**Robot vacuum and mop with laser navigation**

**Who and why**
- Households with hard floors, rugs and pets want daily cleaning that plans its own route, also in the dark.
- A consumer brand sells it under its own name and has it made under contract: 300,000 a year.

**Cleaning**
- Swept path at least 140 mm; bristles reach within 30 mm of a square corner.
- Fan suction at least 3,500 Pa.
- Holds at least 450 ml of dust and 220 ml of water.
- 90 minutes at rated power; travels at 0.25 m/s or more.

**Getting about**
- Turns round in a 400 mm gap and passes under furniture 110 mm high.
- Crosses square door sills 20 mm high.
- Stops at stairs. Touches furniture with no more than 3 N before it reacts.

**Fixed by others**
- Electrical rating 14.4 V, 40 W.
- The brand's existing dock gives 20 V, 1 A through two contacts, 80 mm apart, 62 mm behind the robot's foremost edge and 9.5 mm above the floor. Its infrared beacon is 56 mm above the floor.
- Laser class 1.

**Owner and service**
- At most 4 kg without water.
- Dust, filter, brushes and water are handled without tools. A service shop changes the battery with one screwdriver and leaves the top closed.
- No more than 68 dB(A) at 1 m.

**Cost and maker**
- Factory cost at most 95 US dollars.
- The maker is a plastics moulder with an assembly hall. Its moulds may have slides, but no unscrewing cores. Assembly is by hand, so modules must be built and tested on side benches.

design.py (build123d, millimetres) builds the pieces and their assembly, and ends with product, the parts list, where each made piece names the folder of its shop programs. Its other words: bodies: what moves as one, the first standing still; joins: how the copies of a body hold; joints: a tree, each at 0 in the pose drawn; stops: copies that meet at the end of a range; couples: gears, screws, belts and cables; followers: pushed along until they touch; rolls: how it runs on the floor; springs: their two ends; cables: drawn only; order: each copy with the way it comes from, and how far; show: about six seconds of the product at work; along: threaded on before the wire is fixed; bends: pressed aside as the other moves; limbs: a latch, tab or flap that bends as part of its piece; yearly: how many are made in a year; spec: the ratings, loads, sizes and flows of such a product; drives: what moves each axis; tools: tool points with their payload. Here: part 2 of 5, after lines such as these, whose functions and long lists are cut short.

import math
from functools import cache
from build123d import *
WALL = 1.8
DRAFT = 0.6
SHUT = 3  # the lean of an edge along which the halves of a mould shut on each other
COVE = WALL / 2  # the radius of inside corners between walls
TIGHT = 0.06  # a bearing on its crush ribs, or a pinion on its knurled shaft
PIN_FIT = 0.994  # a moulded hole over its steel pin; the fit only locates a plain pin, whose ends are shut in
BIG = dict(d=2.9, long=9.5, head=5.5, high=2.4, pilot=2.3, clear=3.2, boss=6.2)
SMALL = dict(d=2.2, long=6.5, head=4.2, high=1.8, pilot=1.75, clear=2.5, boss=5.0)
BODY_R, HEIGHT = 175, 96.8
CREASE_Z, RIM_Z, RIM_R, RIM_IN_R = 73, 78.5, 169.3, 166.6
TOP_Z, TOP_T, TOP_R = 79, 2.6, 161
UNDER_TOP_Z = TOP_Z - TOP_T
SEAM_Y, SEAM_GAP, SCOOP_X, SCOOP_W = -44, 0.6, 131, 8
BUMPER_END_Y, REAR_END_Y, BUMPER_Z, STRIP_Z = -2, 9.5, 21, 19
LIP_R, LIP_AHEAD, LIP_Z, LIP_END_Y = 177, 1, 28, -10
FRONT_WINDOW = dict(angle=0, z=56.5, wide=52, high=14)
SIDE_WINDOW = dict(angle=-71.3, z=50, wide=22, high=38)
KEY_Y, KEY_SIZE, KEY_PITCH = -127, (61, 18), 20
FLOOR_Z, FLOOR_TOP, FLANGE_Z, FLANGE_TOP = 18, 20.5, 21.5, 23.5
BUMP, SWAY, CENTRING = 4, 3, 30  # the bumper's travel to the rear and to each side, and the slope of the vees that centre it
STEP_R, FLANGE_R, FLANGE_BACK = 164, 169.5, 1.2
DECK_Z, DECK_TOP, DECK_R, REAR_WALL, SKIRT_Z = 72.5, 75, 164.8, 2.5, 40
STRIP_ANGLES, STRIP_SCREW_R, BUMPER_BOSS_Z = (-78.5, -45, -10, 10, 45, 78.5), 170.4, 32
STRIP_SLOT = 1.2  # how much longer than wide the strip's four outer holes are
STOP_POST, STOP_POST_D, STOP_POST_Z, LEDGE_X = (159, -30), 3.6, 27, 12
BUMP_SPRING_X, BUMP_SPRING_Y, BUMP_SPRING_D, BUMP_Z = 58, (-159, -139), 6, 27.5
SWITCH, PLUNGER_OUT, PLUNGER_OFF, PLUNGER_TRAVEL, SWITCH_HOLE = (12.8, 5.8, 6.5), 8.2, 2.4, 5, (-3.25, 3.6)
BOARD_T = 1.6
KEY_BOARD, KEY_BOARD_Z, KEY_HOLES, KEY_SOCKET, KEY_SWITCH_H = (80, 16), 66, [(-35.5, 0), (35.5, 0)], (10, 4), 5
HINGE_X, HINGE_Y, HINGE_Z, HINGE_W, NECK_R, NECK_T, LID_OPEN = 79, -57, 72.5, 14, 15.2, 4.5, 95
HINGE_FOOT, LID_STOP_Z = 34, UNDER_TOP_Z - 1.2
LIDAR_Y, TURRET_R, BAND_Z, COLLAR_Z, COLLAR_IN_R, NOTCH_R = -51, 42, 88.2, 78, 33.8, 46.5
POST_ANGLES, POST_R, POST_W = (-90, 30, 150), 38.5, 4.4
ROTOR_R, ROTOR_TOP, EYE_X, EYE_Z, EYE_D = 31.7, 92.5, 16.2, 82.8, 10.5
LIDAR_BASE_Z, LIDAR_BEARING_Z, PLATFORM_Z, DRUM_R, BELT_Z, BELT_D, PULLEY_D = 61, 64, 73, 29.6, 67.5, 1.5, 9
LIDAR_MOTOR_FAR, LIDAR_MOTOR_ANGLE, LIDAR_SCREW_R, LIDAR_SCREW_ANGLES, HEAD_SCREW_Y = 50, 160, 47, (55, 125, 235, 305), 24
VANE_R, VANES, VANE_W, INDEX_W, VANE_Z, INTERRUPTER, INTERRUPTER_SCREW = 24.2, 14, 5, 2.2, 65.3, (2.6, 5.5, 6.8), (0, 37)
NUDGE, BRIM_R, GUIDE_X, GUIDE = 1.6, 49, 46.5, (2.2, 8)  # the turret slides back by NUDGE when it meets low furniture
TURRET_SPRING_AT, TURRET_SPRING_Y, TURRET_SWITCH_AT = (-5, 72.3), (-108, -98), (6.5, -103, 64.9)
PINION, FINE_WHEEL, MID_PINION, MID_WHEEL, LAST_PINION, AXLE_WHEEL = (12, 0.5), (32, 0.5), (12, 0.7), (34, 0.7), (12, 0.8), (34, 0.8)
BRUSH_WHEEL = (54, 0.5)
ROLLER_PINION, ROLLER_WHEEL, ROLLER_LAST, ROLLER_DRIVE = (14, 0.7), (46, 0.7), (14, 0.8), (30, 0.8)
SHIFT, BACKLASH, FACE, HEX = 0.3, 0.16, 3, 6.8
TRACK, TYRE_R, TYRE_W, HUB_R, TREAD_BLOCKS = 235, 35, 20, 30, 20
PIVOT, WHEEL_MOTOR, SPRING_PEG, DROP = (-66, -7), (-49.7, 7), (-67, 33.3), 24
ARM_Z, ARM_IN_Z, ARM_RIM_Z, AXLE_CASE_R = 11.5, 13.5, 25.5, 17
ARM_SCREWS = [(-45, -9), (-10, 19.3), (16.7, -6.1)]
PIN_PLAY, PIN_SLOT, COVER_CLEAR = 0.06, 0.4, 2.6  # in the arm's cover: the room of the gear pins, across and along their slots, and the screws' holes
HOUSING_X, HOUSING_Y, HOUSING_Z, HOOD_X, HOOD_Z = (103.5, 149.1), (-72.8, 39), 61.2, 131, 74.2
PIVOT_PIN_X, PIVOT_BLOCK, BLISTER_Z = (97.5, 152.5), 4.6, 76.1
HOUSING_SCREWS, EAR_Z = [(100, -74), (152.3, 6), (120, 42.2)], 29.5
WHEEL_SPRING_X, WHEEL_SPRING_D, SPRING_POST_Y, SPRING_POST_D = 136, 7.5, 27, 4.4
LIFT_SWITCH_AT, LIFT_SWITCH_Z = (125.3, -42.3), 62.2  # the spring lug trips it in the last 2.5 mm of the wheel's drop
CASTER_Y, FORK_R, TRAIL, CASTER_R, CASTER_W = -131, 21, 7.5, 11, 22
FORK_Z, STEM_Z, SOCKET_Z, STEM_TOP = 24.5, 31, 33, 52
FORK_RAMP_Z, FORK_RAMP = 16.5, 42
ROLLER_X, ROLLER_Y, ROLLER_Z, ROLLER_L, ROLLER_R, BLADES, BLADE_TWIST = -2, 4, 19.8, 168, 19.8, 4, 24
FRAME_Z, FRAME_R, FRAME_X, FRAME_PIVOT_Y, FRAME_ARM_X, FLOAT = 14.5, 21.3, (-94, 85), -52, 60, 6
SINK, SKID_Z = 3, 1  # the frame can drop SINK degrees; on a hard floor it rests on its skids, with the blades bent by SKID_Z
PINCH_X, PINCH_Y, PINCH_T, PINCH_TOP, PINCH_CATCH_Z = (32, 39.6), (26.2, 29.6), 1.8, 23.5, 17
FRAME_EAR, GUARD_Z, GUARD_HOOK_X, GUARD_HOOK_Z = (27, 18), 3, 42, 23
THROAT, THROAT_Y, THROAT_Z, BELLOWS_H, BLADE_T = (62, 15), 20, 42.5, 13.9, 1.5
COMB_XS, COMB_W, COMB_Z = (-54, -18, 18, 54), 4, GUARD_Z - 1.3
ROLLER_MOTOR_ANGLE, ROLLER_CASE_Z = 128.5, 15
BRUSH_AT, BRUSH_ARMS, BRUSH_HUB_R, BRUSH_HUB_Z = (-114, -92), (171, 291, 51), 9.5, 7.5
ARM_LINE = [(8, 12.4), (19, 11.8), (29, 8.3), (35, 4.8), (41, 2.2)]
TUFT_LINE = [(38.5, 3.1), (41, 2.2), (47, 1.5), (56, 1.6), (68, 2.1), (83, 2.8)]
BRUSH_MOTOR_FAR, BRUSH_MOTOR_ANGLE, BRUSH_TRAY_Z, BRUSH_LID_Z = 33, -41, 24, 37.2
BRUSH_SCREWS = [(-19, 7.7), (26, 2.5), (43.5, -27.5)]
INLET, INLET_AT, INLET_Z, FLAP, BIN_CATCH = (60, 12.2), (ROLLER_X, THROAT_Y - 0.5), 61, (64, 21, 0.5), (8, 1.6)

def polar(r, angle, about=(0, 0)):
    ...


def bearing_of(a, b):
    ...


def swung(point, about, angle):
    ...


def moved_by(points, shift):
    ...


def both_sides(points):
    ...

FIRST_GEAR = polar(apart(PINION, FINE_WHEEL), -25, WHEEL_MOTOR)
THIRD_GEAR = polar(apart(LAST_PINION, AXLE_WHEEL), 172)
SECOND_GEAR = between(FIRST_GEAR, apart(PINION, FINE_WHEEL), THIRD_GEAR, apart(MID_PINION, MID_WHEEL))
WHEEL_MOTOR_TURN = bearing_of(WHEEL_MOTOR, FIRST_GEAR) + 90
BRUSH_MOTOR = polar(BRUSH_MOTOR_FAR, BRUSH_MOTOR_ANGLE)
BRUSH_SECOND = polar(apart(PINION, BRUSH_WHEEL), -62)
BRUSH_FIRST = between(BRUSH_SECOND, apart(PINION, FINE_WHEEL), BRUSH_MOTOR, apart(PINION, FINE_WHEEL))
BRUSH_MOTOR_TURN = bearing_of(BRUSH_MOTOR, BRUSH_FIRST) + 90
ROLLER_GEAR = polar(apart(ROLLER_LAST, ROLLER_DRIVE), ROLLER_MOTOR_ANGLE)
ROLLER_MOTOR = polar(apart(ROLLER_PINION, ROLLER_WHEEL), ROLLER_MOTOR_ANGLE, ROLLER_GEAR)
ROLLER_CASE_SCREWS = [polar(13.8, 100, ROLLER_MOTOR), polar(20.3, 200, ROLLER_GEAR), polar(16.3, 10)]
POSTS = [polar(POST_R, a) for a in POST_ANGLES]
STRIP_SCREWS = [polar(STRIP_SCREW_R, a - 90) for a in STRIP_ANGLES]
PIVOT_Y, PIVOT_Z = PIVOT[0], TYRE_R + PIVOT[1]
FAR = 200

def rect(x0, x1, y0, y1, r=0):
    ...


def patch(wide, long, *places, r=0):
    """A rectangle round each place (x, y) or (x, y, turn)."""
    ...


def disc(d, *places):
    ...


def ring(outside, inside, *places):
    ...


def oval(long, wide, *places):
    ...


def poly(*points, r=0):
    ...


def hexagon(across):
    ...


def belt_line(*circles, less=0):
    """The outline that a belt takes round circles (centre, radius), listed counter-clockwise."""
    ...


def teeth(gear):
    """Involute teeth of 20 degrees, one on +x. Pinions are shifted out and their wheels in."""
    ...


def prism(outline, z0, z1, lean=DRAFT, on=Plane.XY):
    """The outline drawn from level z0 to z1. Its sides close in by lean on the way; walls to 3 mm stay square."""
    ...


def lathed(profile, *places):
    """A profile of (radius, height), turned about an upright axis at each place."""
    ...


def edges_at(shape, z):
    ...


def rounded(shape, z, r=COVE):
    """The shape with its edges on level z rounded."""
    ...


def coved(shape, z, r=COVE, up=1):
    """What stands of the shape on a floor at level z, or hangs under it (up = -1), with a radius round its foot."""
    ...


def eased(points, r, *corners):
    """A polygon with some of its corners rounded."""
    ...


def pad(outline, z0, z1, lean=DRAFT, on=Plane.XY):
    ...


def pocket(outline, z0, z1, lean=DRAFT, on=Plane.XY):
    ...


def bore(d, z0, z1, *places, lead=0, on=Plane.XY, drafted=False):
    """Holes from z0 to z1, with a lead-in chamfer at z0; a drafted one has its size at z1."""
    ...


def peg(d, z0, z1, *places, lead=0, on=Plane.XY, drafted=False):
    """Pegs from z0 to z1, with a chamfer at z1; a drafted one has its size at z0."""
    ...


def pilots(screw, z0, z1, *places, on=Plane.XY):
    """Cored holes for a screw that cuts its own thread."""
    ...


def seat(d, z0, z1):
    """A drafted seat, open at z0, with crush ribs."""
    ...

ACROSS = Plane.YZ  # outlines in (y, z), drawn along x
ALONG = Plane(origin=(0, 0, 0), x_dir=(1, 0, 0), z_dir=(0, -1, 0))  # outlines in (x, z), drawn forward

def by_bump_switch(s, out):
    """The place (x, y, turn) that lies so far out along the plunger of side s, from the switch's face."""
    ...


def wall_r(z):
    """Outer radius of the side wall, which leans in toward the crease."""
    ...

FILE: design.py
@cache
def make_lid_hinge():
    """Origin on the hinge line; x runs to the rear and y up."""
    under, stop, reach = UNDER_TOP_Z - HINGE_Z, LID_STOP_Z - HINGE_Z, SEAM_Y - SEAM_GAP / 2 - HINGE_Y
    spoke = math.degrees(math.atan2(stop, reach) - math.asin(NECK_T / 2 / math.hypot(stop, reach))) - LID_OPEN  # it meets the panel when the lid is open
    with BuildPart() as hinge:
        neck = ring(2 * (NECK_R + NECK_T), 2 * NECK_R) & poly((0, 0), polar(30, spoke), (30, -30), (30, under), (0, under))
        arm = patch(NECK_R + NECK_T - 0.5, NECK_T, (*polar((NECK_R + NECK_T - 0.5) / 2, spoke), spoke))
        side = neck + arm + disc(5.6) + poly((NECK_R + 1, under), (NECK_R + 1, under - 5), (HINGE_FOOT, under - 2.4), (HINGE_FOOT, under))
        for s in (1, -1):
            pad(side, 0, s * HINGE_W / 2)
            peg(4, 0, s * (HINGE_W / 2 + 3.2), lead=0.4)
    return hinge.part


@cache
def make_key_strip():
    """Three keys in one soft strip; its brim lies between deck and panel."""
    with BuildPart() as keys:
        pad(oval(KEY_SIZE[0] + 5, KEY_SIZE[1] + 5), DECK_TOP, UNDER_TOP_Z)
        pad(oval(*KEY_SIZE), UNDER_TOP_Z, TOP_Z + 0.2)
        chamfer(keys.edges().group_by(Axis.Z)[-1], 0.5)
        pocket(oval(KEY_SIZE[0] - 3, KEY_SIZE[1] - 3), DECK_TOP, TOP_Z - 1.1)
        pad(disc(2.4, *[(k * KEY_PITCH, 0) for k in (-1, 0, 1)]), TOP_Z - 1.1, KEY_BOARD_Z + BOARD_T + KEY_SWITCH_H + 0.25)  # stems
    return keys.part


# Bumper

def window_frame(window):
    """z points out through the window; y is up."""
    out = polar(1, window["angle"] - 90)
    return Plane(origin=(0, 0, window["z"]), x_dir=(-out[1], out[0], 0), z_dir=(*out, 0))


def window_mouth(window):
    """A slot whose chamfer follows the curve of the wall."""
    def loop(grow, r, flat=False):
        a, b = window["wide"] / 2 + grow, window["high"] / 2 + grow
        round_ = min(a, b)
        spot = lambda u, v: Vector(u, v, r if flat else math.sqrt(r * r - u * u))
        centre, start = ((a - round_, 0), -90) if a > b else ((0, b - round_), 0)
        arcs = [[polar(round_, start + turn + 22.5 * k, (s * centre[0], s * centre[1])) for k in range(9)] for s, turn in ((1, 0), (-1, 180))]
        sides = [[(p[0] + (q[0] - p[0]) * k / 4, p[1] + (q[1] - p[1]) * k / 4) for k in range(5)] for p, q in ((arcs[0][-1], arcs[1][0]), (arcs[1][-1], arcs[0][0]))]
        return Wire([Edge.make_spline([spot(*p) for p in run], parameters=list(range(len(run)))) for run in (arcs[0], sides[0], arcs[1], sides[1])])
    r = wall_r(window["z"])
    return window_frame(window) * Solid.make_loft([loop(-3, r - 7, True), loop(-2.9, r - 2.9), loop(0.6, r + 0.6), loop(0.7, r + 30, True)], ruled=True)


def bumper_room(more=0):
    """What the bumper's wall encloses."""
    knee = (wall_r(71.8) - 2.2 + more, 71.8)
    return lathed(eased([(0, STRIP_Z), (wall_r(STRIP_Z) - 2.2 + more, STRIP_Z), knee, (RIM_IN_R + more, 77), (RIM_IN_R + more, 77.7), (0, 77.7)], WALL, knee))


def bumper_half():
    return prism(rect(-FAR, FAR, -FAR, BUMPER_END_Y), BUMPER_Z, TOP_Z)


SWAY_BACK = SWAY * math.tan(math.radians(CENTRING))  # how far the vees push the bumper back at the end of its side travel


def stop_window(s, wall=0):
    """All that the stop post sweeps as the bumper moves. The springs draw the post into the vee at its rear."""
    travel = [(0, 0), (SWAY, -SWAY_BACK), (SWAY, -2.2), (1, -BUMP), (-1, -BUMP), (-SWAY, -2.2), (-SWAY, -SWAY_BACK)]
    with BuildSketch() as window:
        add(poly(*moved_by(travel, (s * STOP_POST[0], STOP_POST[1]))))
        offset(amount=STOP_POST_D / 2 + wall)
    return window.sketch


@cache
def make_bumper():
    with BuildPart() as bumper:
        add(lathed([(RIM_IN_R, 77), (RIM_IN_R - 10, 77), (RIM_IN_R - 10, BUMPER_Z), (wall_r(BUMPER_Z), BUMPER_Z), (wall_r(CREASE_Z), CREASE_Z), (RIM_R, RIM_Z), (RIM_IN_R, RIM_Z)]))
        lip = lathed([(170, BUMPER_Z), (LIP_R, BUMPER_Z), (LIP_R, 23.5), (BODY_R - 1.3, LIP_Z + 1.2), (170, LIP_Z + 1.2)], (0, -LIP_AHEAD))
        add(lip & prism(rect(-FAR, FAR, -FAR, LIP_END_Y + 3), BUMPER_Z, LIP_Z + 2, 20))
        add(bumper_room(), mode=Mode.SUBTRACT)
        add(bumper_half(), mode=Mode.INTERSECT)
        for window in (FRONT_WINDOW, SIDE_WINDOW):
            add(window_mouth(window), mode=Mode.SUBTRACT)
        # Bosses for the strip, pads for springs and switches, and the ledges and stop loops that ride on the chassis
        inside = disc(2 * BODY_R - 3)
        for angle, place in zip(STRIP_ANGLES, STRIP_SCREWS):
            pad(disc(SMALL["boss"], place) + patch(4, 2.8, (*polar(STRIP_SCREW_R + 1.8, angle - 90), angle)), BUMPER_BOSS_Z, BUMPER_Z)
        pilots(SMALL, BUMPER_Z, BUMPER_BOSS_Z - 1.2, *STRIP_SCREWS)
        for s in (1, -1):
            x, y, low = s * BUMP_SPRING_X, BUMP_SPRING_Y[0], FLANGE_TOP + 0.1
            pad((rect(x - 3.3, x + 3.3, y - 1.4, y) + rect(x + s * 0.5, x + s * 3.3, y - 20, y)) & inside, BUMPER_BOSS_Z, low)
            peg(BUMP_SPRING_D - 0.9, -y + 1, -y - 3, (x, BUMP_Z), lead=0.6, on=ALONG)
            pad((patch(9, 1.6, by_bump_switch(s, PLUNGER_OUT + 0.8)) + patch(1.4, 8, by_bump_switch(s, PLUNGER_OUT + 5))) & inside, BUMPER_BOSS_Z, low)
            pad(rect(s * LEDGE_X - 0.8, s * LEDGE_X + 0.8, -FAR, -STEP_R) & inside, BUMPER_BOSS_Z, low)
            x, y = s * STOP_POST[0], STOP_POST[1]
            pad(stop_window(s, 1.7) + (rect(x + s * 5.2, s * FAR, y - 3.6, y - 0.4) & inside), BUMPER_BOSS_Z, low)
            pocket(stop_window(s), low, BUMPER_BOSS_Z)
    return bumper.part


@cache
def make_bumper_strip():
    """Two round holes at the nose locate it; the others are slots that point at the nose, and take up the shrinkage."""
    holes, slots = STRIP_SCREWS[2:4], [(*place, bearing_of((0, -STRIP_SCREW_R), place)) for place in STRIP_SCREWS[:2] + STRIP_SCREWS[4:]]
    at_screws = lambda d: disc(d, *holes) + oval(d + STRIP_SLOT, d, *slots)
    with BuildPart() as strip:
        add(lathed([(0, STRIP_Z), (LIP_R - 1.6, STRIP_Z), (LIP_R - 0.1, BUMPER_Z - 0.6), (LIP_R - 0.1, BUMPER_Z), (0, BUMPER_Z)], (0, -LIP_AHEAD)))
        pocket(disc(2 * (STEP_R + SWAY + 0.5), (0, BUMP - 1)) - at_screws(6.6) + rect(-FAR, FAR, BUMPER_END_Y, FAR), STRIP_Z, BUMPER_Z)
        pocket(rect(-FAR, FAR, LIP_END_Y, 0) - disc(2 * BODY_R), STRIP_Z, BUMPER_Z)
        pocket(at_screws(SMALL["clear"]), STRIP_Z + 0.9, BUMPER_Z)
        pocket(at_screws(4.8), STRIP_Z, STRIP_Z + 0.9)
    return strip.part


def pane_shell(window, more):
    return window_frame(window).location.inverse() * bumper_room(more)


def pane(window):
    """A dark infrared pane that lies behind its slot. Origin on the body's axis, z outward."""
    wide, high = window["wide"], window["high"]
    with BuildPart() as glass:
        add(pane_shell(window, 0) - pane_shell(window, -1.2))
        add(prism(oval(max(wide, high) + 1, min(wide, high) + 1, (0, 0, 90 * (high > wide))), 150, BODY_R, 0), mode=Mode.INTERSECT)
    return glass.part


@cache
def make_front_window():
    return pane(FRONT_WINDOW)


@cache
def make_side_window():
    return pane(SIDE_WINDOW)



def double_gear(wheel, wheel_z, pinion, pinion_z, pin):
    with BuildPart() as gear:
        pad(teeth(wheel), *wheel_z, 0)
        pad(teeth(pinion), *pinion_z, 0)
        bore(pin + 0.15, 0, max(*wheel_z, *pinion_z), lead=0.3)
    return gear.part


def motor_pinion(size, long, shaft):
    with BuildPart() as gear:
        pad(teeth(size), 0, long, 0)
        bore(shaft - TIGHT, 0, long, lead=0.3)
    return gear.part


@cache
def make_motor_pinion():
    return motor_pinion(PINION, FACE + 0.2, 2)


@cache
def make_first_gear():
    return double_gear(FINE_WHEEL, (0, FACE), PINION, (FACE, 2 * FACE + 0.6), 2)


@cache
def make_second_gear():
    return double_gear(FINE_WHEEL, (0, FACE), MID_PINION, (FACE, 7.6), 2)


@cache
def make_third_gear():
    return double_gear(MID_WHEEL, (7.2, 11), LAST_PINION, (0, 7.2), 3)


@cache
def make_axle_gear():
    """The wheel's axle with its gear; sizes run from the middle of the tyre."""
    with BuildPart() as gear:
        pad(teeth(AXLE_WHEEL), ARM_IN_Z + 0.6, ARM_IN_Z + 7, 0)
        pocket(ring(21, 10.2), ARM_IN_Z + 7, ARM_IN_Z + 3)
        peg(10.2, ARM_IN_Z + 0.6, ARM_IN_Z)
        peg(8 + TIGHT / 2, ARM_IN_Z, ARM_IN_Z - 5, lead=0.3)
        pad(hexagon(HEX), ARM_IN_Z - 5, -1.4)
        peg(7, ARM_IN_Z + 7, ARM_RIM_Z + 1, lead=0.4)
        pocket(disc(3.8), ARM_RIM_Z + 1, 9)
        pilots(BIG, -1.4, 9)
    return gear.part


@cache
def make_brush_gear():
    """The side brush's hollow shaft with its gear."""
    with BuildPart() as gear:
        pad(teeth(BRUSH_WHEEL), BRUSH_TRAY_Z + 2.6, BRUSH_TRAY_Z + 5.8, 0)
        peg(10, BRUSH_TRAY_Z + 2.6, BRUSH_HUB_Z + 2, lead=0.4, drafted=True)
        pocket(patch(3, 12, (5.6, 0), (-5.6, 0)), BRUSH_HUB_Z + 2, 15.6)
        peg(10, BRUSH_TRAY_Z + 5.8, BRUSH_LID_Z - 0.3, lead=0.4, drafted=True)
        pocket(disc(7.2), BRUSH_LID_Z, 17)
        bore(5.6, BRUSH_HUB_Z + 2, 17, lead=0.4, drafted=True)
    return gear.part


@cache
def make_roller_pinion():
    return motor_pinion(ROLLER_PINION, 3.8, 2.3)


@cache
def make_roller_gear():
    return double_gear(ROLLER_WHEEL, (5.1, 8.4), ROLLER_LAST, (0, 5.1), 3)


@cache
def make_roller_drive():
    """The last gear, with the hexagon that turns the roller; sizes run from the gear case's inner face."""
    with BuildPart() as gear:
        pad(teeth(ROLLER_DRIVE), 6.4, 10.8, 0)
        pocket(ring(18, 10.2), 10.8, 8.8)
        peg(10.2, 6.4, 6)
        peg(8 + TIGHT / 2, 6, 0, lead=0.3)
        pad(hexagon(HEX), 0, -5.5)
        pocket(disc(3.8), 10.8, -3.5)
    return gear.part


# Drive wheels

ARM_CASE = [((0, 0), AXLE_CASE_R), (SECOND_GEAR, 11.2), (WHEEL_MOTOR, 14)]
ARM_PINS = [(FIRST_GEAR, 2, ARM_IN_Z + 0.6, 6.6), (SECOND_GEAR, 2, ARM_IN_Z + 4, 7.6), (THIRD_GEAR, 3, ARM_IN_Z + 0.4, 11)]  # place, pin, the gear's level and length
STOUT_PIN_Z, PIVOT_BORE = ARM_Z - 4, 4.2
PIVOT_TUBE = [x - TRACK / 2 for x in (HOUSING_X[0] + WALL + 0.3, HOUSING_X[1] - WALL - 0.3)]
LIFT_SWITCH_SCREW = (LIFT_SWITCH_AT[0] + SWITCH_HOLE[0], LIFT_SWITCH_AT[1] + SWITCH_HOLE[1])
LUG_ROOT, LUG_R = (-55, 13), (2.8, 4.2)
WHEEL_MOTOR_SCREWS = [polar(s * 8.5, WHEEL_MOTOR_TURN, WHEEL_MOTOR) for s in (1, -1)]


@cache
def make_left_wheel_arm():
    with BuildPart() as arm:
        chamber = belt_line(*ARM_CASE, less=WALL)
        pad(belt_line(*ARM_CASE) + disc(SMALL["boss"], *ARM_SCREWS), ARM_Z, ARM_RIM_Z)
        pad(belt_line((PIVOT, 4), (WHEEL_MOTOR, 13)) + belt_line((SPRING_PEG, LUG_R[0]), (LUG_ROOT, LUG_R[1])), ARM_Z, ARM_Z + 3, 1)
        for end in (ARM_RIM_Z - 1, ARM_Z - 12):  # webs that brace the pivot tube
            pad(patch(7, 2.4, (*polar(5.4, bearing_of(PIVOT, WHEEL_MOTOR), PIVOT), bearing_of(PIVOT, WHEEL_MOTOR))), ARM_Z, end)
        add(rounded(prism(chamber, ARM_RIM_Z, ARM_IN_Z), ARM_IN_Z, 0.7), mode=Mode.SUBTRACT)  # clear of the motor's screws
        pilots(SMALL, ARM_RIM_Z, ARM_IN_Z, *ARM_SCREWS)
        # Pivot tube, the back of the lug, which works the lift switch, and the peg for the spring's hook
        for end in PIVOT_TUBE:
            pad(disc(8, PIVOT), ARM_Z, end)
        for end in PIVOT_TUBE:
            bore(4 * PIN_FIT, end, ARM_Z, PIVOT, lead=0.3)
        pad(belt_line((SPRING_PEG, LUG_R[0]), (LUG_ROOT, LUG_R[1])) - disc(26, WHEEL_MOTOR), ARM_Z, ARM_Z - 3, 1)
        pad(disc(SPRING_POST_D, SPRING_PEG), ARM_Z + 3, WHEEL_SPRING_X - TRACK / 2 + 3.5)
        # Motor sleeve and bearing seat
        sleeve = prism(disc(28, WHEEL_MOTOR) - rect(WHEEL_MOTOR[0] + 9, 0, -FAR, FAR), ARM_Z, ARM_Z - 13)  # open toward the tyre
        add((sleeve - rounded(prism(disc(24.6, WHEEL_MOTOR), ARM_Z, ARM_Z - 13, -DRAFT), ARM_Z, 0.7)).solids())
        bore(6.4, ARM_Z, ARM_IN_Z, WHEEL_MOTOR)
        bore(3.2, ARM_Z, ARM_IN_Z, *WHEEL_MOTOR_SCREWS)
        add(coved(prism(disc(20), ARM_Z, ARM_IN_Z - 6.2), ARM_Z, up=-1))
        seat(16, ARM_IN_Z, ARM_IN_Z - 5)
        bore(13.4, ARM_IN_Z - 5, ARM_IN_Z - 6.2)
        # Blind seats for the gear pins; the motor closes the first
        pad(disc(4.4, SECOND_GEAR), ARM_Z, ARM_Z - 0.8)
        pad(disc(6.4, THIRD_GEAR), ARM_Z, STOUT_PIN_Z - 1.2)
        for (place, pin, level, _), foot in zip(ARM_PINS, (ARM_Z, ARM_Z, STOUT_PIN_Z)):
            pad(disc(pin + 2.5, place), ARM_IN_Z, level - 0.15, 2)
            bore(pin * PIN_FIT, level - 0.15, foot + 2, place, lead=0.2, drafted=True)
            bore(pin * PIN_FIT, foot + 2, foot, place)
    return arm.part


@cache
def make_right_wheel_arm():
    return mirror(make_left_wheel_arm(), Plane.YZ)


@cache
def make_left_arm_cover():
    with BuildPart() as cover:
        top = ARM_RIM_Z + WALL
        pad(belt_line(*ARM_CASE, less=0.15) + disc(SMALL["boss"] - 0.2, *ARM_SCREWS), ARM_RIM_Z, top)
        pad(belt_line(*ARM_CASE, less=WALL + 0.15) - belt_line(*ARM_CASE, less=WALL + 1.2) & rect(-70, -38, -20, 30) + rect(4, 30, -20, 30), ARM_RIM_Z, ARM_RIM_Z - 1.2)
        bore(COVER_CLEAR, ARM_RIM_Z, top, *ARM_SCREWS)
        # The stout pin locates the cover in a round seat; the seats of the thin pins are slots that point at it
        for place, pin, level, long in ARM_PINS:
            mouth, floor, wide = level + long + 0.15, ARM_Z + 16.2, pin + PIN_PLAY
            pad(disc(pin + 2.4, place), ARM_RIM_Z, mouth)
            pad(disc(pin + 3, place), top, top + 1.6)
            if place == THIRD_GEAR:
                bore(wide, mouth, floor, place, lead=0.3, drafted=True)
            else:
                slot = (*place, bearing_of(place, THIRD_GEAR))
                pocket(oval(pin + PIN_SLOT, wide, slot), floor, mouth, -DRAFT)
                pocket(oval(pin + PIN_SLOT + 0.7, wide + 0.7, slot), mouth, mouth + 0.4, 45)  # lead-in
        pad(disc(10.4), ARM_RIM_Z, ARM_IN_Z + 7.3)
        pad(disc(10.4), top, top + 1)
        bore(7.15, ARM_IN_Z + 7.3, ARM_RIM_Z + 1.2, lead=0.4, drafted=True)
    return cover.part


@cache
def make_right_arm_cover():
    return mirror(make_left_arm_cover(), Plane.YZ)


@cache
def make_wheel_hub():
    with BuildPart() as hub:
        half = TYRE_W / 2
        pad(disc(2 * HUB_R), half, -half)
        for d, face, web in ((2 * HUB_R - 4, half, -1.8), (2 * HUB_R - 4.6, -half, -3.8)):
            add(rounded(prism(disc(d), face, web), web), mode=Mode.SUBTRACT)
        add(coved(prism(disc(11), -1.8, ARM_IN_Z - 5), -1.8))
        add(coved(prism(ring(25, 22), -1.8, half), -1.8, COVE / 2))  # labyrinth round the bearing seat
        pad(patch(HUB_R - 13.5, 1.2, *[(*polar(HUB_R / 2 + 5.2, a), a) for a in range(0, 360, 45)]), -1.8, 1.2)
        pocket(hexagon(HEX + 0.12), ARM_IN_Z - 5, -1.8)
        bore(BIG["clear"], -1.8, -3.8)
    return hub.part


@cache
def make_tyre():
    with BuildPart() as tyre:
        pitch = 360 / TREAD_BLOCKS
        for side, start in ((1, 0), (-1, pitch / 2)):
            block = [(TYRE_R - 2.6, -0.3), (TYRE_R, -0.21), (TYRE_R, 0.21), (TYRE_R - 2.6, 0.3)]
            pad(poly(*[polar(r, start + (k + f + 0.25) * pitch) for k in range(TREAD_BLOCKS) for r, f in block]), 0, side * TYRE_W / 2)
        pocket(disc(2 * HUB_R), TYRE_W / 2, -TYRE_W / 2)
    return tyre.part


def lug_stop():
    """Where the spring lug's rear edge crosses the housing's roof when the wheel has dropped."""
    top, root = (swung(p, PIVOT, -DROP) for p in (SPRING_PEG, LUG_ROOT))
    way = bearing_of(root, top) - math.degrees(math.acos((LUG_R[1] - LUG_R[0]) / math.dist(top, root)))
    (y0, z0), (y1, z1) = polar(LUG_R[1], way, root), polar(LUG_R[0], way, top)
    return y0 + (y1 - y0) * (HOUSING_Z - WALL - TYRE_R - z0) / (z1 - z0)


def housing_notches():
    """For the motor's tail; it is open below."""
    x0, y, z = HOUSING_X[0], WHEEL_MOTOR[0], TYRE_R + WHEEL_MOTOR[1]
    motor = poly((y - 14, FLANGE_TOP), (y + 18.5, FLANGE_TOP), (y + 17.5, z), (y + 8, z + 13), (y - 7, z + 13), (y - 12.6, z + 6))
    return [prism(motor, x0 - 3, x0 + WALL + 1, 0, ACROSS) & prism(rect(x0 - 2, FAR, -FAR, FAR), FLANGE_TOP - 1, DECK_Z, SHUT)]


def pivot_blocks():
    """The two bearings of the pivot pin, outside the walls."""
    rear, top = PIVOT_Y + PIVOT_BLOCK + 0.6, PIVOT_Z + PIVOT_BLOCK
    side = poly((PIVOT_Y - PIVOT_BLOCK, FLANGE_TOP), (rear, FLANGE_TOP), (rear - 0.2, top - 2.8), (PIVOT_Y + 2, top), (PIVOT_Y - 2, top), (PIVOT_Y - PIVOT_BLOCK + 0.2, top - 2.5))
    return [prism(side, x0 - 1, x1 + 1, 0, ACROSS) & prism(rect(x0, x1, -FAR, 0), FLANGE_TOP, top) for x0, x1 in ((PIVOT_PIN_X[0], HOUSING_X[0] + 0.3), (HOUSING_X[1] - 1, PIVOT_PIN_X[1]))]


def housing_blank(less):
    (x0, x1), (y0, y1) = HOUSING_X, HOUSING_Y
    r = COVE + WALL - 0.2 - less
    low = rounded(prism(rect(x0 + less, x1 - less, y0 + less, y1 - less, 4 - less), FLANGE_TOP, HOUSING_Z - less), HOUSING_Z - less, r)
    arch = poly((-y1 - 8 + less, 30), (y1 + 8 - less, 30), (y1 + 8 - less, 42.2 - less / 2), (17 - less / 2, HOOD_Z - less), (-17 + less / 2, HOOD_Z - less), (-y1 - 8 + less, 42.2 - less / 2))
    dome = (prism(rect(x0 + less, HOOD_X - less, y0 + less, y1 - less, 4 - less), FLANGE_TOP, HOOD_Z) & prism(arch, x0 - 1, x1, 0, ACROSS) & prism(patch(2 * FAR, 2 * FAR), HOUSING_Z - 5, TOP_Z, 0)).solid()
    dome = dome.fillet(r, dome.edges().filter_by(lambda edge: edge.center().Z > HOUSING_Z))
    return low + dome + (coved(dome, HOUSING_Z - less)[0] & prism(rect(x0 + 4, FAR, -FAR, FAR), 0, TOP_Z, 0))


@cache
def make_left_wheel_housing():
    with BuildPart() as housing:
        add(housing_blank(0))
        pad(disc(10, *HOUSING_SCREWS) + poly((98, -70), (104.8, -69.5), (108, -72), (104, -76)), FLANGE_TOP, EAR_Z + 2)
        add(housing_blank(WALL - 0.2), mode=Mode.SUBTRACT)
        pocket(disc(BIG["boss"] + 0.6, *HOUSING_SCREWS), FLANGE_TOP, EAR_Z)
        bore(BIG["clear"], EAR_Z, EAR_Z + 2, *HOUSING_SCREWS)
        add(housing_notches(), mode=Mode.SUBTRACT)
        add(pivot_blocks())
        for end, inner in zip(PIVOT_PIN_X[::-1], (HOUSING_X[1] - WALL - 1, HOUSING_X[0] + WALL + 1)):
            bore(PIVOT_BORE, end, inner, (PIVOT_Y, PIVOT_Z), lead=0.4, on=ACROSS)
        pocket(rect(TRACK / 2 + ARM_Z - 3.6, WHEEL_SPRING_X + 4.5, HOUSING_Y[0] + 2.4, lug_stop()), HOUSING_Z - WALL, HOUSING_Z)
        pad(rect(HOOD_X + 1, HOUSING_X[1] - 1.2, 5, 6.6), HOUSING_Z - 1, TYRE_R + math.sqrt(AXLE_CASE_R ** 2 - 5 ** 2))  # the arm's upper stop
        pad(disc(SPRING_POST_D, (WHEEL_SPRING_X, SPRING_POST_Y)), HOUSING_Z, DECK_Z - 0.7)
        pad(patch(1.4, 6, (WHEEL_SPRING_X, SPRING_POST_Y + 4)), HOUSING_Z, HOUSING_Z + 3)
        add(coved(prism(patch(1.5, 58, (WHEEL_SPRING_X + 5.2, -12)), HOUSING_Z, HOUSING_Z + 6), HOUSING_Z, COVE / 2))  # keeps the leads off the spring
        # Plinth, back stop and screw boss of the lift switch
        x, y = LIFT_SWITCH_AT
        pad(rect(x - SWITCH[0] / 2, x + SWITCH[0] / 2, y, y + SWITCH[2] + 1.5), HOUSING_Z, LIFT_SWITCH_Z)
        pad(rect(x - 2, x + 5, y + SWITCH[2] + 0.1, y + SWITCH[2] + 1.5), LIFT_SWITCH_Z, LIFT_SWITCH_Z + 3)
        pad(disc(SMALL["boss"], LIFT_SWITCH_SCREW), LIFT_SWITCH_Z - 7, HOUSING_Z - 1, -DRAFT)
        pilots(SMALL, LIFT_SWITCH_Z, LIFT_SWITCH_Z - 5.9, LIFT_SWITCH_SCREW)
    return housing.part


@cache
def make_right_wheel_housing():
    return mirror(make_left_wheel_housing(), Plane.YZ)

# Caster

def fork_bowl(less=0):
    with BuildSketch() as side:
        with BuildLine():
            ThreePointArc((13 - less / 2, 4.8 + less), (18.6 - less, 11 + less / 3), (FORK_R - 0.3 - less, 19))
            Polyline((FORK_R - 0.3 - less, 19), (FORK_R - less, FORK_Z), (0, FORK_Z), (0, 4.8 + less), (13 - less / 2, 4.8 + less))
        make_face()
    ramp = [(y, FORK_RAMP_Z + less / math.cos(math.radians(FORK_RAMP)) - (y + FORK_R) * math.tan(math.radians(FORK_RAMP))) for y in (-FORK_R - 2, 0)]
    return lathed(side.sketch) - prism(poly(*ramp, (-FORK_R - 2, ramp[1][1])), -30, 30, 0, ACROSS)  # its front slopes, to ride up a sill


@cache
def make_caster_fork():
    with BuildPart() as fork:
        add(fork_bowl())
        half, front = CASTER_W / 2 + 0.4, TRAIL - CASTER_R - 0.8
        add(fork_bowl(WALL) - prism(rect(-half - 2.1, half + 2.1, front - 2.1, 30), 4, FORK_Z + 1) - prism(rect(-30, 30, -1, 30), 4, CASTER_R + 3), mode=Mode.SUBTRACT)
        slot = prism(rect(-half - 0.2, half + 0.2, front, 30), 4, FORK_Z - WALL).solid()
        add(slot.fillet(COVE, slot.edges().filter_by(lambda edge: edge.center().Z > 5)), mode=Mode.SUBTRACT)
        pad(disc(9), FORK_Z, STEM_Z)
        add(make_caster_stem(), mode=Mode.SUBTRACT)
        bore(3 * PIN_FIT, -FORK_R, FORK_R, (TRAIL, CASTER_R), on=ACROSS)
    return fork.part


@cache
def make_caster_roller():
    with BuildPart() as roller:
        half = CASTER_W / 2
        with BuildSketch(mode=Mode.PRIVATE) as side:
            with BuildLine():
                ThreePointArc((CASTER_R - 3, -half), (CASTER_R, 0), (CASTER_R - 3, half))
                Polyline((CASTER_R - 3, half), (0, half), (0, -half), (CASTER_R - 3, -half))
            make_face()
        add(lathed(side.sketch).solids())
        for s in (1, -1):
            pocket(ring(2 * CASTER_R - 8.6, 6.4), s * half, s * 1.2)
            bore(3.15, s * half, 0, lead=0.3, drafted=True)
    return roller.part


STEM_PROFILE = [(0, FORK_Z), (2.1, FORK_Z), (2.5, FORK_Z + 0.4), (2.5, STEM_Z), (4, STEM_Z), (4, STEM_Z + 1.2), (2.5, STEM_Z + 1.2), (2.5, STEM_TOP - 1.2), (1.7, STEM_TOP - 0.45), (0.6, STEM_TOP), (0, STEM_TOP)]
STEM_BORE, GRIP_RING_Z, GRIP_RING = 5.15, STEM_TOP - 7, (5.3, 4.5, 1.8)  # the ring grips the bore, and the stem turns freely in it
STEM_GROOVES = [(4.2, FORK_Z + 2.5, FORK_Z + 4), (4.2, GRIP_RING_Z - 0.3, GRIP_RING_Z + GRIP_RING[2] + 0.3)]  # an anchor in the fork, and the seat of the grip ring


@cache
def make_caster_stem():
    with BuildPart() as stem:
        add(lathed(STEM_PROFILE))
        for d, *levels in STEM_GROOVES:
            pocket(ring(6, d), *levels)
    return stem.part



ROLLER_CASE = [((0, 0), 15.5), (ROLLER_GEAR, 19.4), (ROLLER_MOTOR, 13), (ROLLER_GEAR, 19.4)]
ROLLER_MOTOR_SCREWS = [polar(s * 8, ROLLER_MOTOR_ANGLE + 90, ROLLER_MOTOR) for s in (1, -1)]
FRAME_EARS = [(s * FRAME_EAR[0], FRAME_EAR[1] - ROLLER_Z) for s in (1, -1)]
GUARD_HOOKS, GUARD_HALF, CAP_HALF = [(x, -1) for x in (GUARD_HOOK_X, -GUARD_HOOK_X)], 25.8, ROLLER_Z - FRAME_Z


def hood(r):
    """The section of the roller's hood: a half round on flared skirts."""
    with BuildSketch() as section:
        with BuildLine():
            a, b = polar(r, 3, (0, ROLLER_Z)), polar(r, 177, (0, ROLLER_Z))
            ThreePointArc(a, (0, ROLLER_Z + r), b)
            Polyline(b, (b[0] - 0.15, FRAME_Z), (a[0] + 0.15, FRAME_Z), a)
        make_face()
    return section.sketch


def cap_slot():
    """Its leaning flanks lead the roller's cap in."""
    half, top = CAP_HALF + 0.05, ROLLER_Z + CAP_HALF + 0.1
    mouth = half + (top - FRAME_Z) * math.tan(math.radians(SHUT))
    slot = poly((-mouth, FRAME_Z), (mouth, FRAME_Z), (half, top), (-half, top))
    return prism(slot, FRAME_X[0] - 2, FRAME_X[0] + 3, 0, ACROSS) & prism(rect(FRAME_X[0] - 1, FAR, -FAR, FAR), FRAME_Z - 1, DECK_Z, SHUT)


@cache
def make_roller_frame():
    with BuildPart() as frame:
        x0, x1 = FRAME_X
        flange_top, pivot, throat = FRAME_Z + 1.85, FRAME_PIVOT_Y - ROLLER_Y, (0, THROAT_Y - ROLLER_Y)
        section = (hood(FRAME_R + WALL) + rect(-GUARD_HALF, GUARD_HALF, FRAME_Z, flange_top)).face()
        section = section.fillet_2d(COVE, [section.vertices().sort_by_distance((s * FRAME_R, flange_top, 0))[0] for s in (1, -1)])
        add(prism(section, x0, x1, 0, ACROSS) & prism(rect(x0, FAR, -40, 40), FRAME_Z, 50))
        pad(patch(THROAT[0] + 0.6, THROAT[1] - 0.2, (0, throat[1] - 0.5), r=4), FRAME_Z, THROAT_Z)
        for y, z in FRAME_EARS:
            pad(poly((y - math.copysign(5, y), FRAME_Z), (y + math.copysign(2.7, y), FRAME_Z), (y + math.copysign(2.55, y), ROLLER_Z + z + 2.6), (y - math.copysign(5, y), ROLLER_Z + z + 2.6)), x1, x1 - 3, 0, ACROSS)
            peg(SMALL["boss"], x1, x1 - 7, (y, ROLLER_Z + z), on=ACROSS)
            pad(patch(7, 2.5, (x1 - 3.5, y)) + patch(7, 4, (x1 - 3.5, y - math.copysign(2.5, y))) + patch(7, SMALL["boss"] + 0.1, (x1 - 3.5, y)), FRAME_Z, ROLLER_Z + z)
            pilots(SMALL, x1, x1 - 6, (y, ROLLER_Z + z), on=ACROSS)
        for x, s in GUARD_HOOKS:
            pad(rect(x - 7, x + 7, s * (FRAME_R + 0.8), s * (GUARD_HALF + 1.8)), FRAME_Z, GUARD_HOOK_Z)
            add(prism(rect(x - 5.4, x + 5.4, s * (FRAME_R + WALL + 0.25), s * (GUARD_HALF + 0.3)), GUARD_HOOK_Z, FRAME_Z), mode=Mode.SUBTRACT)
        for s in (1, -1):  # ledges for the guard's pinch latches
            pad(rect(s * (PINCH_X[1] + 0.2), s * (PINCH_X[1] + 7), FRAME_R + 0.8, PINCH_Y[1]), FRAME_Z, PINCH_CATCH_Z)
        room = (prism(hood(FRAME_R), x0, x1 + 1, 0, ACROSS) & prism(rect(x0 + WALL, FAR, -40, 40), FRAME_Z, 50)).solid()
        add(room.fillet(COVE, room.edges().filter_by(lambda edge: edge.center().X < x0 + 2 * WALL and edge.center().Z > FRAME_Z + 0.1)), mode=Mode.SUBTRACT)
        pocket(patch(THROAT[0] - 3, THROAT[1] - 3.8, (0, throat[1] - 0.5), r=2.2), FRAME_Z, THROAT_Z)
        add(cap_slot(), mode=Mode.SUBTRACT)
        # Arms and pivot stubs
        for x in (FRAME_ARM_X, -FRAME_ARM_X):
            pad(rect(x - 4, x + 4, pivot, -GUARD_HALF + 1), FRAME_Z, flange_top)
            pad(rect(x - 4, x + 4, pivot, -GUARD_HALF - 0.6), FRAME_Z, FRAME_Z - 1.5)
            peg(4.4, x - 8.3, x + 8.3, (pivot, FRAME_Z), on=ACROSS)
            pad(poly((-38, flange_top), (-FRAME_R - 1, flange_top), (-FRAME_R - 1, flange_top + 2.9), (-30, flange_top + 2.9)), x - 0.8, x + 0.8, 0, ACROSS)
    return frame.part


@cache
def make_roller_gear_case():
    with BuildPart() as case:
        pad(belt_line(*ROLLER_CASE) + disc(SMALL["boss"], *ROLLER_CASE_SCREWS), 0, ROLLER_CASE_Z)
        pad((disc(2 * (FRAME_R + WALL)) & rect(-30, 30, -CAP_HALF + 1, 30)) + patch(2 * FRAME_EAR[0] + 6, 7, (0, FRAME_EARS[0][1]), r=3), 0, 2)
        add(rounded(prism(belt_line(*ROLLER_CASE, less=WALL), ROLLER_CASE_Z, 2), 2), mode=Mode.SUBTRACT)
        pad(ring(2 * FRAME_R - 0.3, 2 * FRAME_R - 2.7) & rect(-30, 30, 2, 30), 0, -1.5)  # pilot in the hood
        pilots(SMALL, ROLLER_CASE_Z, ROLLER_CASE_Z - 11, *ROLLER_CASE_SCREWS)
        bore(SMALL["clear"], 0, 2, *FRAME_EARS)
        add(coved(prism(disc(20), 2, 6), 2))
        seat(16, 6, 1)
        bore(13.4, 0, 1)
        pad(disc(6.4, ROLLER_GEAR), 2, 5.95)
        pad(disc(5, ROLLER_GEAR), 0, -1)
        bore(3 * PIN_FIT, 5.95, 2.5, ROLLER_GEAR, lead=0.3, drafted=True)
        bore(3 * PIN_FIT, 2.5, 0, ROLLER_GEAR)
        bore(10.2, 0, 2, ROLLER_MOTOR)
        bore(2.7, 0, 2, *ROLLER_MOTOR_SCREWS)
    return case.part


@cache
def make_roller_gear_cover():
    with BuildPart() as cover:
        top = ROLLER_CASE_Z + 1.6
        pad(belt_line(*ROLLER_CASE, less=0.15) + disc(SMALL["boss"] - 0.2, *ROLLER_CASE_SCREWS), ROLLER_CASE_Z, top)
        pad(belt_line(*ROLLER_CASE, less=WALL + 0.15) - belt_line(*ROLLER_CASE, less=WALL + 1.2) - disc(37, ROLLER_GEAR), ROLLER_CASE_Z, ROLLER_CASE_Z - 1.2)
        bore(SMALL["clear"], ROLLER_CASE_Z, top, *ROLLER_CASE_SCREWS)
        pad(disc(6.4, ROLLER_GEAR), ROLLER_CASE_Z - 0.35, ROLLER_CASE_Z + 2.6)
        bore(3.05, ROLLER_CASE_Z - 0.35, 16.3, ROLLER_GEAR, lead=0.3)
    return cover.part


@cache
def make_roller_core():
    """Origin in the driven end."""
    with BuildPart() as core:
        end = ROLLER_L
        add(lathed([(0, 0), (9.7, 0), (11.45, end - 2), (14, end - 2), (14, end), (8.9, end), (7.1, 2.2), (5.6, 2.2), (5.5, 6), (0, 6)]))
        seat(19, end, end - 5)
        pocket(hexagon(HEX + 0.3), 0, 6)
    return core.part


@cache
def make_roller_blades():
    """A soft sleeve with V-shaped blades, lying along x round the core."""
    with BuildPart() as blades:
        half = ROLLER_L / 2 - 2
        with BuildSketch(mode=Mode.PRIVATE) as section:
            Circle(13)
            with PolarLocations(0, BLADES, start_angle=-BLADE_TWIST / 2):
                Polygon((12, -1), (ROLLER_R - 0.05, -0.6), (ROLLER_R - 0.05, 0.6), (12, 1), align=None)
        wing = Solid.extrude_linear_with_rotation(ACROSS * section.sketch.face(), (0, 0, 0), (half, 0, 0), BLADE_TWIST)
        add([wing, wing.mirror(Plane.YZ)])
        add(CORE_PLACE * lathed([(0, 0), (9.7, 0), (11.45, ROLLER_L - 2), (0, ROLLER_L - 2)]), mode=Mode.SUBTRACT)
    return blades.part


CORE_PLACE = Plane(origin=(ROLLER_L / 2, 0, 0), x_dir=(0, 1, 0), z_dir=(-1, 0, 0)).location


@cache
def make_roller_cap():
    """Origin in the core's idle end."""
    with BuildPart() as cap:
        peg(10 + TIGHT / 2, 0, -5, lead=0.4)
        peg(12.4, 0, 0.5)
        peg(24, 0.5, 2.1)
        pad(patch(2 * CAP_HALF, 2 * CAP_HALF, r=1), 2.1, -FRAME_X[0] - ROLLER_L / 2)
        pocket(disc(6.6), -FRAME_X[0] - ROLLER_L / 2, -3)
    return cap.part


def guard_hook(x, s):
    """A tongue at the front edge; it unhooks as the rear edge swings down."""
    out = GUARD_HALF + 0.1
    side = [(out - 1.4, FRAME_Z - 1), (out - 0.3, FRAME_Z - 1), (GUARD_HALF, FRAME_Z), (out, GUARD_HOOK_Z - 0.1), (out + 0.7, GUARD_HOOK_Z + 0.6), (out + 0.7, GUARD_HOOK_Z + 0.9), (out - 0.4, GUARD_HOOK_Z + 2.8), (out - 1.25, GUARD_HOOK_Z + 2.8)]
    return prism(poly(*[(s * y, z) for y, z in side]), x - 6, x + 6, 0, ACROSS) & prism(rect(x - 5, x + 5, -40, 40), FRAME_Z - 1, 30, SHUT)


def drive_notch():
    """Where the core passes the guard's end wall; the gear case covers it."""
    return poly(*[polar(r, a, (0, ROLLER_Z)) for r, a in ((12.5, 195), (11.5, 225), (11.2, 255), (11.2, 285), (11.5, 315), (12.5, 345))])


def pinch_latch(s):
    """A hairpin spring behind the rear wall. Two fingers pinch the tabs toward each other with 2 N, and the barbs leave their ledges."""
    (x0, x1), t, catch = PINCH_X, PINCH_T, PINCH_CATCH_Z + 0.1
    side = [(x0 - 0.1, 9), (x0, PINCH_TOP - 1.6), (x0 + 1.6, PINCH_TOP), (x1 - 1.6, PINCH_TOP), (x1 - 0.05, PINCH_TOP - 1.6), (x1, catch + 2.6), (x1 + 1, catch + 0.5), (x1 + 1, catch), (x1, catch), (x1 - 0.15, GUARD_Z),
            (x1 - t + 0.15, GUARD_Z), (x1 - t - 0.05, PINCH_TOP - t - 0.8), (x1 - t - 0.8, PINCH_TOP - t), (x0 + t + 0.8, PINCH_TOP - t), (x0 + t + 0.05, PINCH_TOP - t - 0.8), (x0 + t - 0.1, 9)]
    plan = rect(-FAR, FAR, *PINCH_Y)
    spring = prism(poly(*[(s * x, z) for x, z in side]), -40, -20, 0, ALONG) & (prism(plan, FRAME_Z, GUARD_Z) + prism(plan, FRAME_Z, PINCH_TOP, SHUT))
    return spring + prism(rect(s * (x0 - 1.4), s * (x0 + 1), GUARD_HALF - 1, PINCH_Y[1] - 1.2), FRAME_Z, 9)


@cache
def make_roller_guard():
    with BuildPart() as guard:
        x0, x1, half, floor = FRAME_X[0], FRAME_X[1] - 0.4, GUARD_HALF, GUARD_Z + WALL
        outside = poly((-half, FRAME_Z), (-half + 0.2, 10.5), (-15, GUARD_Z), (19, GUARD_Z), (half - 0.2, 8), (half, FRAME_Z))
        corners = [(-half + 2.2, 11.3), (-14.4, floor), (18.4, floor), (half - 2.2, 9)]
        inside = eased([(-half + 2, FRAME_Z), *corners, (half - 2, FRAME_Z)], WALL, *corners)
        add(prism(outside, x0, x1, 0, ACROSS) & prism(rect(x0, x1, -40, 40), FRAME_Z, 0))
        for a, b in ((x0 + WALL, -ROLLER_L / 2 - 4), (-ROLLER_L / 2 - 2.4, ROLLER_L / 2 - 1)):
            room = (prism(inside, a, b, 0, ACROSS) & prism(rect(a, b, -40, 40), FRAME_Z, 0)).solid()
            add(room.fillet(COVE, room.edges().filter_by(lambda edge: edge.center().Z < FRAME_Z - 0.1 and edge.length < 40 and edge.bounding_box().size.X < 1)), mode=Mode.SUBTRACT)
        pocket(drive_notch(), ROLLER_L / 2 - 2, x1, 0, ACROSS)
        pocket(rect(-ROLLER_L / 2 + 1, ROLLER_L / 2 - 1.5, -13.5, 13.5, 1), GUARD_Z, floor + COVE)
        tooth = poly((-15, GUARD_Z), (-13.2, COMB_Z), (-10.4, COMB_Z), (-10.4, GUARD_Z))
        for x in COMB_XS:  # comb teeth that keep cords out; their fronts slope, to ride over sills
            pad(tooth, x - COMB_W / 2, x + COMB_W / 2, 0, ACROSS)
        skid = poly((-14.5, GUARD_Z), (-9, SKID_Z), (11, SKID_Z), (14, GUARD_Z))
        for x in (-ROLLER_L / 2 - 0.6, ROLLER_L / 2 - 0.6):
            pad(skid, x - 0.9, x + 0.9, 0, ACROSS)
        add([guard_hook(*hook) for hook in GUARD_HOOKS])
        add([pinch_latch(s) for s in (1, -1)])
    return guard.part


@cache
def make_floor_blade():
    with BuildPart() as blade:
        pad(patch(ROLLER_L - 4, 4), 0, BLADE_T)
    return blade.part


@cache
def make_bellows():
    """One thin, deep fold, and a nozzle that stays in the bin's inlet when the roller frame drops. Origin on the frame's throat."""
    with BuildPart() as bellows:
        high, fold, tip = BELLOWS_H, 35, INLET_Z - THROAT_Z - 0.3
        for less, mode in ((0, Mode.ADD), (1.05, Mode.SUBTRACT)):
            waist = patch(THROAT[0] + 10.4 - 2 * less, THROAT[1] + 9.6 - 2 * less, r=9.4 - less)
            for end in (0, high):
                add(prism(waist, high / 2, end + (less and math.copysign(1, high / 2 - end)), fold), mode=mode)
        pad(patch(INLET[0] + 0.2, INLET[1] + 0.2, r=3.1), high - 0.5, tip, 2)
        pocket(patch(INLET[0] - 1.9, INLET[1] - 1.9, r=2.05), 0, tip, 0)
    return bellows.part


# Side brush

BRUSH_CASE = [((0, 0), 16.6), (BRUSH_SECOND, 11.2), (BRUSH_MOTOR, 13.2)]
BRUSH_PINS = [(BRUSH_FIRST, BRUSH_TRAY_Z + 6), (BRUSH_SECOND, BRUSH_TRAY_Z + 2.6)]  # place, and the level of the gear's lower end
BRUSH_MOTOR_SCREWS = [polar(s * 8.5, BRUSH_MOTOR_TURN, BRUSH_MOTOR) for s in (1, -1)]


def brush_ears():
    return [belt_line((ear, 3.6), (near, 5.5)) for ear, near in zip(BRUSH_SCREWS, (polar(9, 158), (21, -5), polar(6, -17, BRUSH_MOTOR)))]


@cache
def make_brush_gear_case():
    with BuildPart() as case:
        pad(belt_line(*BRUSH_CASE), BRUSH_LID_Z, BRUSH_TRAY_Z)
        for ear in brush_ears():
            pad(ear, BRUSH_LID_Z, BRUSH_LID_Z - 2)
        add(rounded(prism(belt_line(*BRUSH_CASE, less=1.6), BRUSH_LID_Z, BRUSH_TRAY_Z + WALL), BRUSH_TRAY_Z + WALL, 0.7), mode=Mode.SUBTRACT)
        bore(BIG["clear"], BRUSH_LID_Z - 2, BRUSH_LID_Z, *BRUSH_SCREWS)
        pad(disc(13.2), BRUSH_TRAY_Z + 2.45, FLOOR_Z)
        bore(10.02, BRUSH_TRAY_Z + 2.45, FLOOR_Z, lead=0.4, drafted=True)
        for place, level in BRUSH_PINS:
            pad(disc(4.3, place), BRUSH_TRAY_Z + 1, level - 0.15)
            pad(disc(4.3, place), BRUSH_TRAY_Z, BRUSH_TRAY_Z - 3)
            bore(2 * PIN_FIT, level - 0.15, BRUSH_TRAY_Z, place, lead=0.2, drafted=True)
            bore(2 * PIN_FIT, BRUSH_TRAY_Z, BRUSH_TRAY_Z - 2, place)
    return case.part


@cache
def make_brush_motor_plate():
    with BuildPart() as plate:
        top = BRUSH_LID_Z + WALL
        pad(belt_line(*BRUSH_CASE) + brush_ears(), BRUSH_LID_Z, top)
        pad((belt_line(*BRUSH_CASE, less=1.75) - belt_line(*BRUSH_CASE, less=2.8)) & disc(34), BRUSH_LID_Z, BRUSH_LID_Z - 1.2)
        bore(BIG["clear"], BRUSH_LID_Z, top, *BRUSH_SCREWS)
        pad(disc(13.2), BRUSH_LID_Z, BRUSH_LID_Z - 3)
        bore(10.1, BRUSH_LID_Z - 3, BRUSH_LID_Z, lead=0.4)
        for place, level in BRUSH_PINS:
            pad(disc(4.4, place), BRUSH_LID_Z, level + 6.75)
            bore(2.05, level + 6.75, top - 0.8, place, lead=0.2, drafted=True)
        bore(6.4, BRUSH_LID_Z, top, BRUSH_MOTOR)
        bore(2.7, BRUSH_LID_Z, top, *BRUSH_MOTOR_SCREWS)
    return plate.part


HUB_SEAM_Z, HUB_TOP_Z, BARB_W = 10.6, 15.2, 3


def barb_windows():
    """The room of the two core pins that form the barbs; pins and barbs taper together."""
    return prism(disc(8.6) & patch(BARB_W, 10), BRUSH_HUB_Z, 17.7, SHUT) - prism(disc(5.36), 0, 20, 0)


@cache
def make_brush_hub():
    """It clips into the hollow shaft with two barbs, and pulls off by hand over their 45 degree returns."""
    with BuildPart() as hub:
        floor = BRUSH_HUB_Z + 1.9
        add(lathed([(0, BRUSH_HUB_Z), (4.8, BRUSH_HUB_Z), (7.2, BRUSH_HUB_Z + 1.1), (BRUSH_HUB_R - 0.6, HUB_SEAM_Z), (0, HUB_SEAM_Z)]))
        pad(hexagon(13.2), HUB_SEAM_Z, HUB_TOP_Z)
        pocket(disc(10) & patch(8.35, 12), HUB_TOP_Z, floor)
        add(barb_windows().solids(), mode=Mode.SUBTRACT)
        add(lathed([(1.55, floor), (2.68, floor), (2.68, 16.95), (3.3, 17.55), (3.3, 17.8), (2.3, 19.4), (1.7, 19.4)]) & prism(patch(BARB_W, 10), BRUSH_HUB_Z, 20, SHUT))
    return hub.part


def ribbon(line, thick):
    """A band of that thickness along a smooth line."""
    path = Edge.make_spline([Vector(*p) for p in line])
    sides = [[path @ (k / 8) + (path % (k / 8)).rotate(Axis.Z, 90) * s * thick / 2 for k in range(9)] for s in (1, -1)]
    return Face(Wire([Edge.make_spline(sides[0]), Edge.make_line(sides[0][-1], sides[1][-1]), Edge.make_spline(sides[1][::-1]), Edge.make_line(sides[1][0], sides[0][0])]))


@cache
def make_bristle_tuft():
    """A fluted bundle that fans out toward its tip."""
    path, flutes, rings = Edge.make_spline([Vector(r, 0, z) for r, z in TUFT_LINE]), 10, []
    for k in range(6):
        f = k / 5
        wide, high = 1.45 + 3 * f ** 1.4, 1.25 + 1.5 * f ** 1.6
        star = [polar(1 - 0.3 * f * (n % 2), 180 * n / flutes) for n in range(2 * flutes)]
        across = Plane(path @ f, x_dir=(0, 1, 0), z_dir=path % f)
        rings.append(across * Wire.make_polygon([(wide * u, high * v) for u, v in star]))
    with BuildPart() as tuft:
        add(Solid.make_loft(rings, ruled=True))
    return tuft.part


@cache
def make_brush_arms():
    with BuildPart() as arms:
        add(lathed([(0, HUB_SEAM_Z), (BRUSH_HUB_R - 0.6, HUB_SEAM_Z), (BRUSH_HUB_R, ARM_LINE[0][1]), (BRUSH_HUB_R - 0.1, HUB_TOP_Z), (0, HUB_TOP_Z)]))
        arm = prism(ribbon(ARM_LINE, 3.7), -2.2, 2.2, 0, ALONG) - make_bristle_tuft()
        add([Rot(0, 0, 120 * k) * arm for k in range(len(BRUSH_ARMS))])
        pocket(hexagon(13.2), HUB_SEAM_Z, HUB_TOP_Z)
    return arms.part


# Lidar

@cache
def make_turret_cap():
    with BuildPart() as cap:
        with BuildSketch(mode=Mode.PRIVATE) as side:
            with BuildLine():
                SagittaArc((0, HEIGHT), (38.6, 95.7), 0.27)
                Polyline((38.6, 95.7), (40.6, 94.3), (TURRET_R - 0.4, BAND_Z), (39.6, BAND_Z), (38.8, 93), (37.8, 93.7), (0, HEIGHT - 2), (0, HEIGHT))
            make_face()
        add(lathed(side.sketch))
        for angle in POST_ANGLES:
            radial = Plane(origin=(0, 0, 0), x_dir=(*polar(1, angle + 90), 0), z_dir=(*polar(1, angle), 0))
            half = POST_W / 2
            post = prism(poly((-half, COLLAR_Z), (half, COLLAR_Z), (half + 0.18, 95), (-half - 0.18, 95)), 30, 45, 0, radial)
            for s in (1, -1):
                post += prism(rect(0, s * (half + 2.3), BAND_Z - 2.3, BAND_Z + 0.5) - disc(5, (s * (half + 2.65), BAND_Z - 2.45)), 39.6, 45, 0, radial)
            add(post & lathed([(35.7, COLLAR_Z), (TURRET_R - 0.55, COLLAR_Z), (TURRET_R - 0.4, BAND_Z), (40, 94.2), (35.5, 94.6)]))
        pilots(SMALL, COLLAR_Z, COLLAR_Z + 9, *POSTS)
    return cap.part


@cache
def make_turret_collar():
    """It carries the cap's posts, and slides on its brim between deck and top panel."""
    with BuildPart() as collar:
        brim = UNDER_TOP_Z - 0.2
        add(lathed(eased([(COLLAR_IN_R, DECK_Z + 0.5), (35.4, DECK_Z + 0.5), (35.5, COLLAR_Z - 2), (41.3, COLLAR_Z - 2), (41.4, DECK_TOP), (BRIM_R, DECK_TOP), (BRIM_R, brim), (43.9, brim),
                    (TURRET_R, COLLAR_Z), (COLLAR_IN_R + 1.2, COLLAR_Z), (COLLAR_IN_R, COLLAR_Z - 1.2)], COVE / 2, (35.5, COLLAR_Z - 2), (41.3, COLLAR_Z - 2))))
        for angle in POST_ANGLES:
            radial = Plane(origin=(0, 0, 0), x_dir=(*polar(1, angle + 90), 0), z_dir=(*polar(1, angle), 0))
            for s in (1, -1):
                half = POST_W / 2 + 0.05
                pad(rect(s * half, s * (half + 1.9), COLLAR_Z - 0.5, COLLAR_Z + 1.4) - disc(5, (s * (half + 3), COLLAR_Z + 2.35)), 35.8, 41.4, 0, radial)
        bore(SMALL["clear"], COLLAR_Z - 2, COLLAR_Z, *POSTS)
        # Guide lugs, and a tongue with the spring's seat and the finger that works the switch
        pad(patch(*GUIDE, *both_sides([(GUIDE_X, 0)])), DECK_TOP, DECK_Z)
        (spring_x, spring_z), (x, y, z) = TURRET_SPRING_AT, TURRET_SWITCH_AT
        tip = y - PLUNGER_OUT - LIDAR_Y
        pad(rect(spring_x - 3, x + 3, tip - 2.6, 2 - BRIM_R, 1), DECK_TOP, brim)
        pad(patch(4.6, 2, (spring_x, TURRET_SPRING_Y[0] - LIDAR_Y - 1)), DECK_TOP, spring_z - 2.3)
        pad(patch(4, 2.1, (x, tip - 0.95)), DECK_TOP, z - 1.6)
    return collar.part


def rotor_eyes():
    return prism(disc(EYE_D, *both_sides([(EYE_X, EYE_Z)])), 15, 60, 0, ALONG)


@cache
def make_rotor_cover():
    with BuildPart() as cover:
        skirt = BELT_Z + 1.6
        add(lathed(eased([(0, ROTOR_TOP), (ROTOR_R - 1.2, ROTOR_TOP), (ROTOR_R - 0.15, ROTOR_TOP - 1), (ROTOR_R + 0.1, skirt), (DRUM_R + 0.45, skirt), (DRUM_R + 0.1, skirt + 0.6), (DRUM_R + 0.05, PLATFORM_Z), (DRUM_R - 0.5, PLATFORM_Z), (DRUM_R - 0.7, ROTOR_TOP - 1.7), (0, ROTOR_TOP - 1.7)], COVE, (DRUM_R, ROTOR_TOP - 1.7))))
        add(rotor_eyes().solids(), mode=Mode.SUBTRACT)
    return cover.part


@cache
def make_lidar_rotor():
    with BuildPart() as rotor:
        low, top = LIDAR_BEARING_Z + 0.6, LIDAR_BEARING_Z + 7
        add(lathed([(17, PLATFORM_Z), (DRUM_R - 0.04, PLATFORM_Z), (DRUM_R + 0.04, BELT_Z - 1.1), (DRUM_R + 2.2, BELT_Z - 1.6), (DRUM_R + 2.2, low), (DRUM_R - 1.7, low), (DRUM_R - 1.8, top), (20.7, top), (20.6, low), (17.1, low)]))
        fillet([edge for edge in edges_at(rotor, top) if edge.geom_type == GeomType.CIRCLE], COVE)
        seat(37, low, top)
        for k in range(VANES):  #; the narrow one marks the zero
            angle = 360 * k / VANES + 90
            pad(patch(1.3, VANE_W if k else INDEX_W, (*polar(VANE_R, angle), angle)), top, VANE_Z)
        bore(2.3, top, PLATFORM_Z, *[(s * HEAD_SCREW_Y, 0) for s in (1, -1)])
    return rotor.part
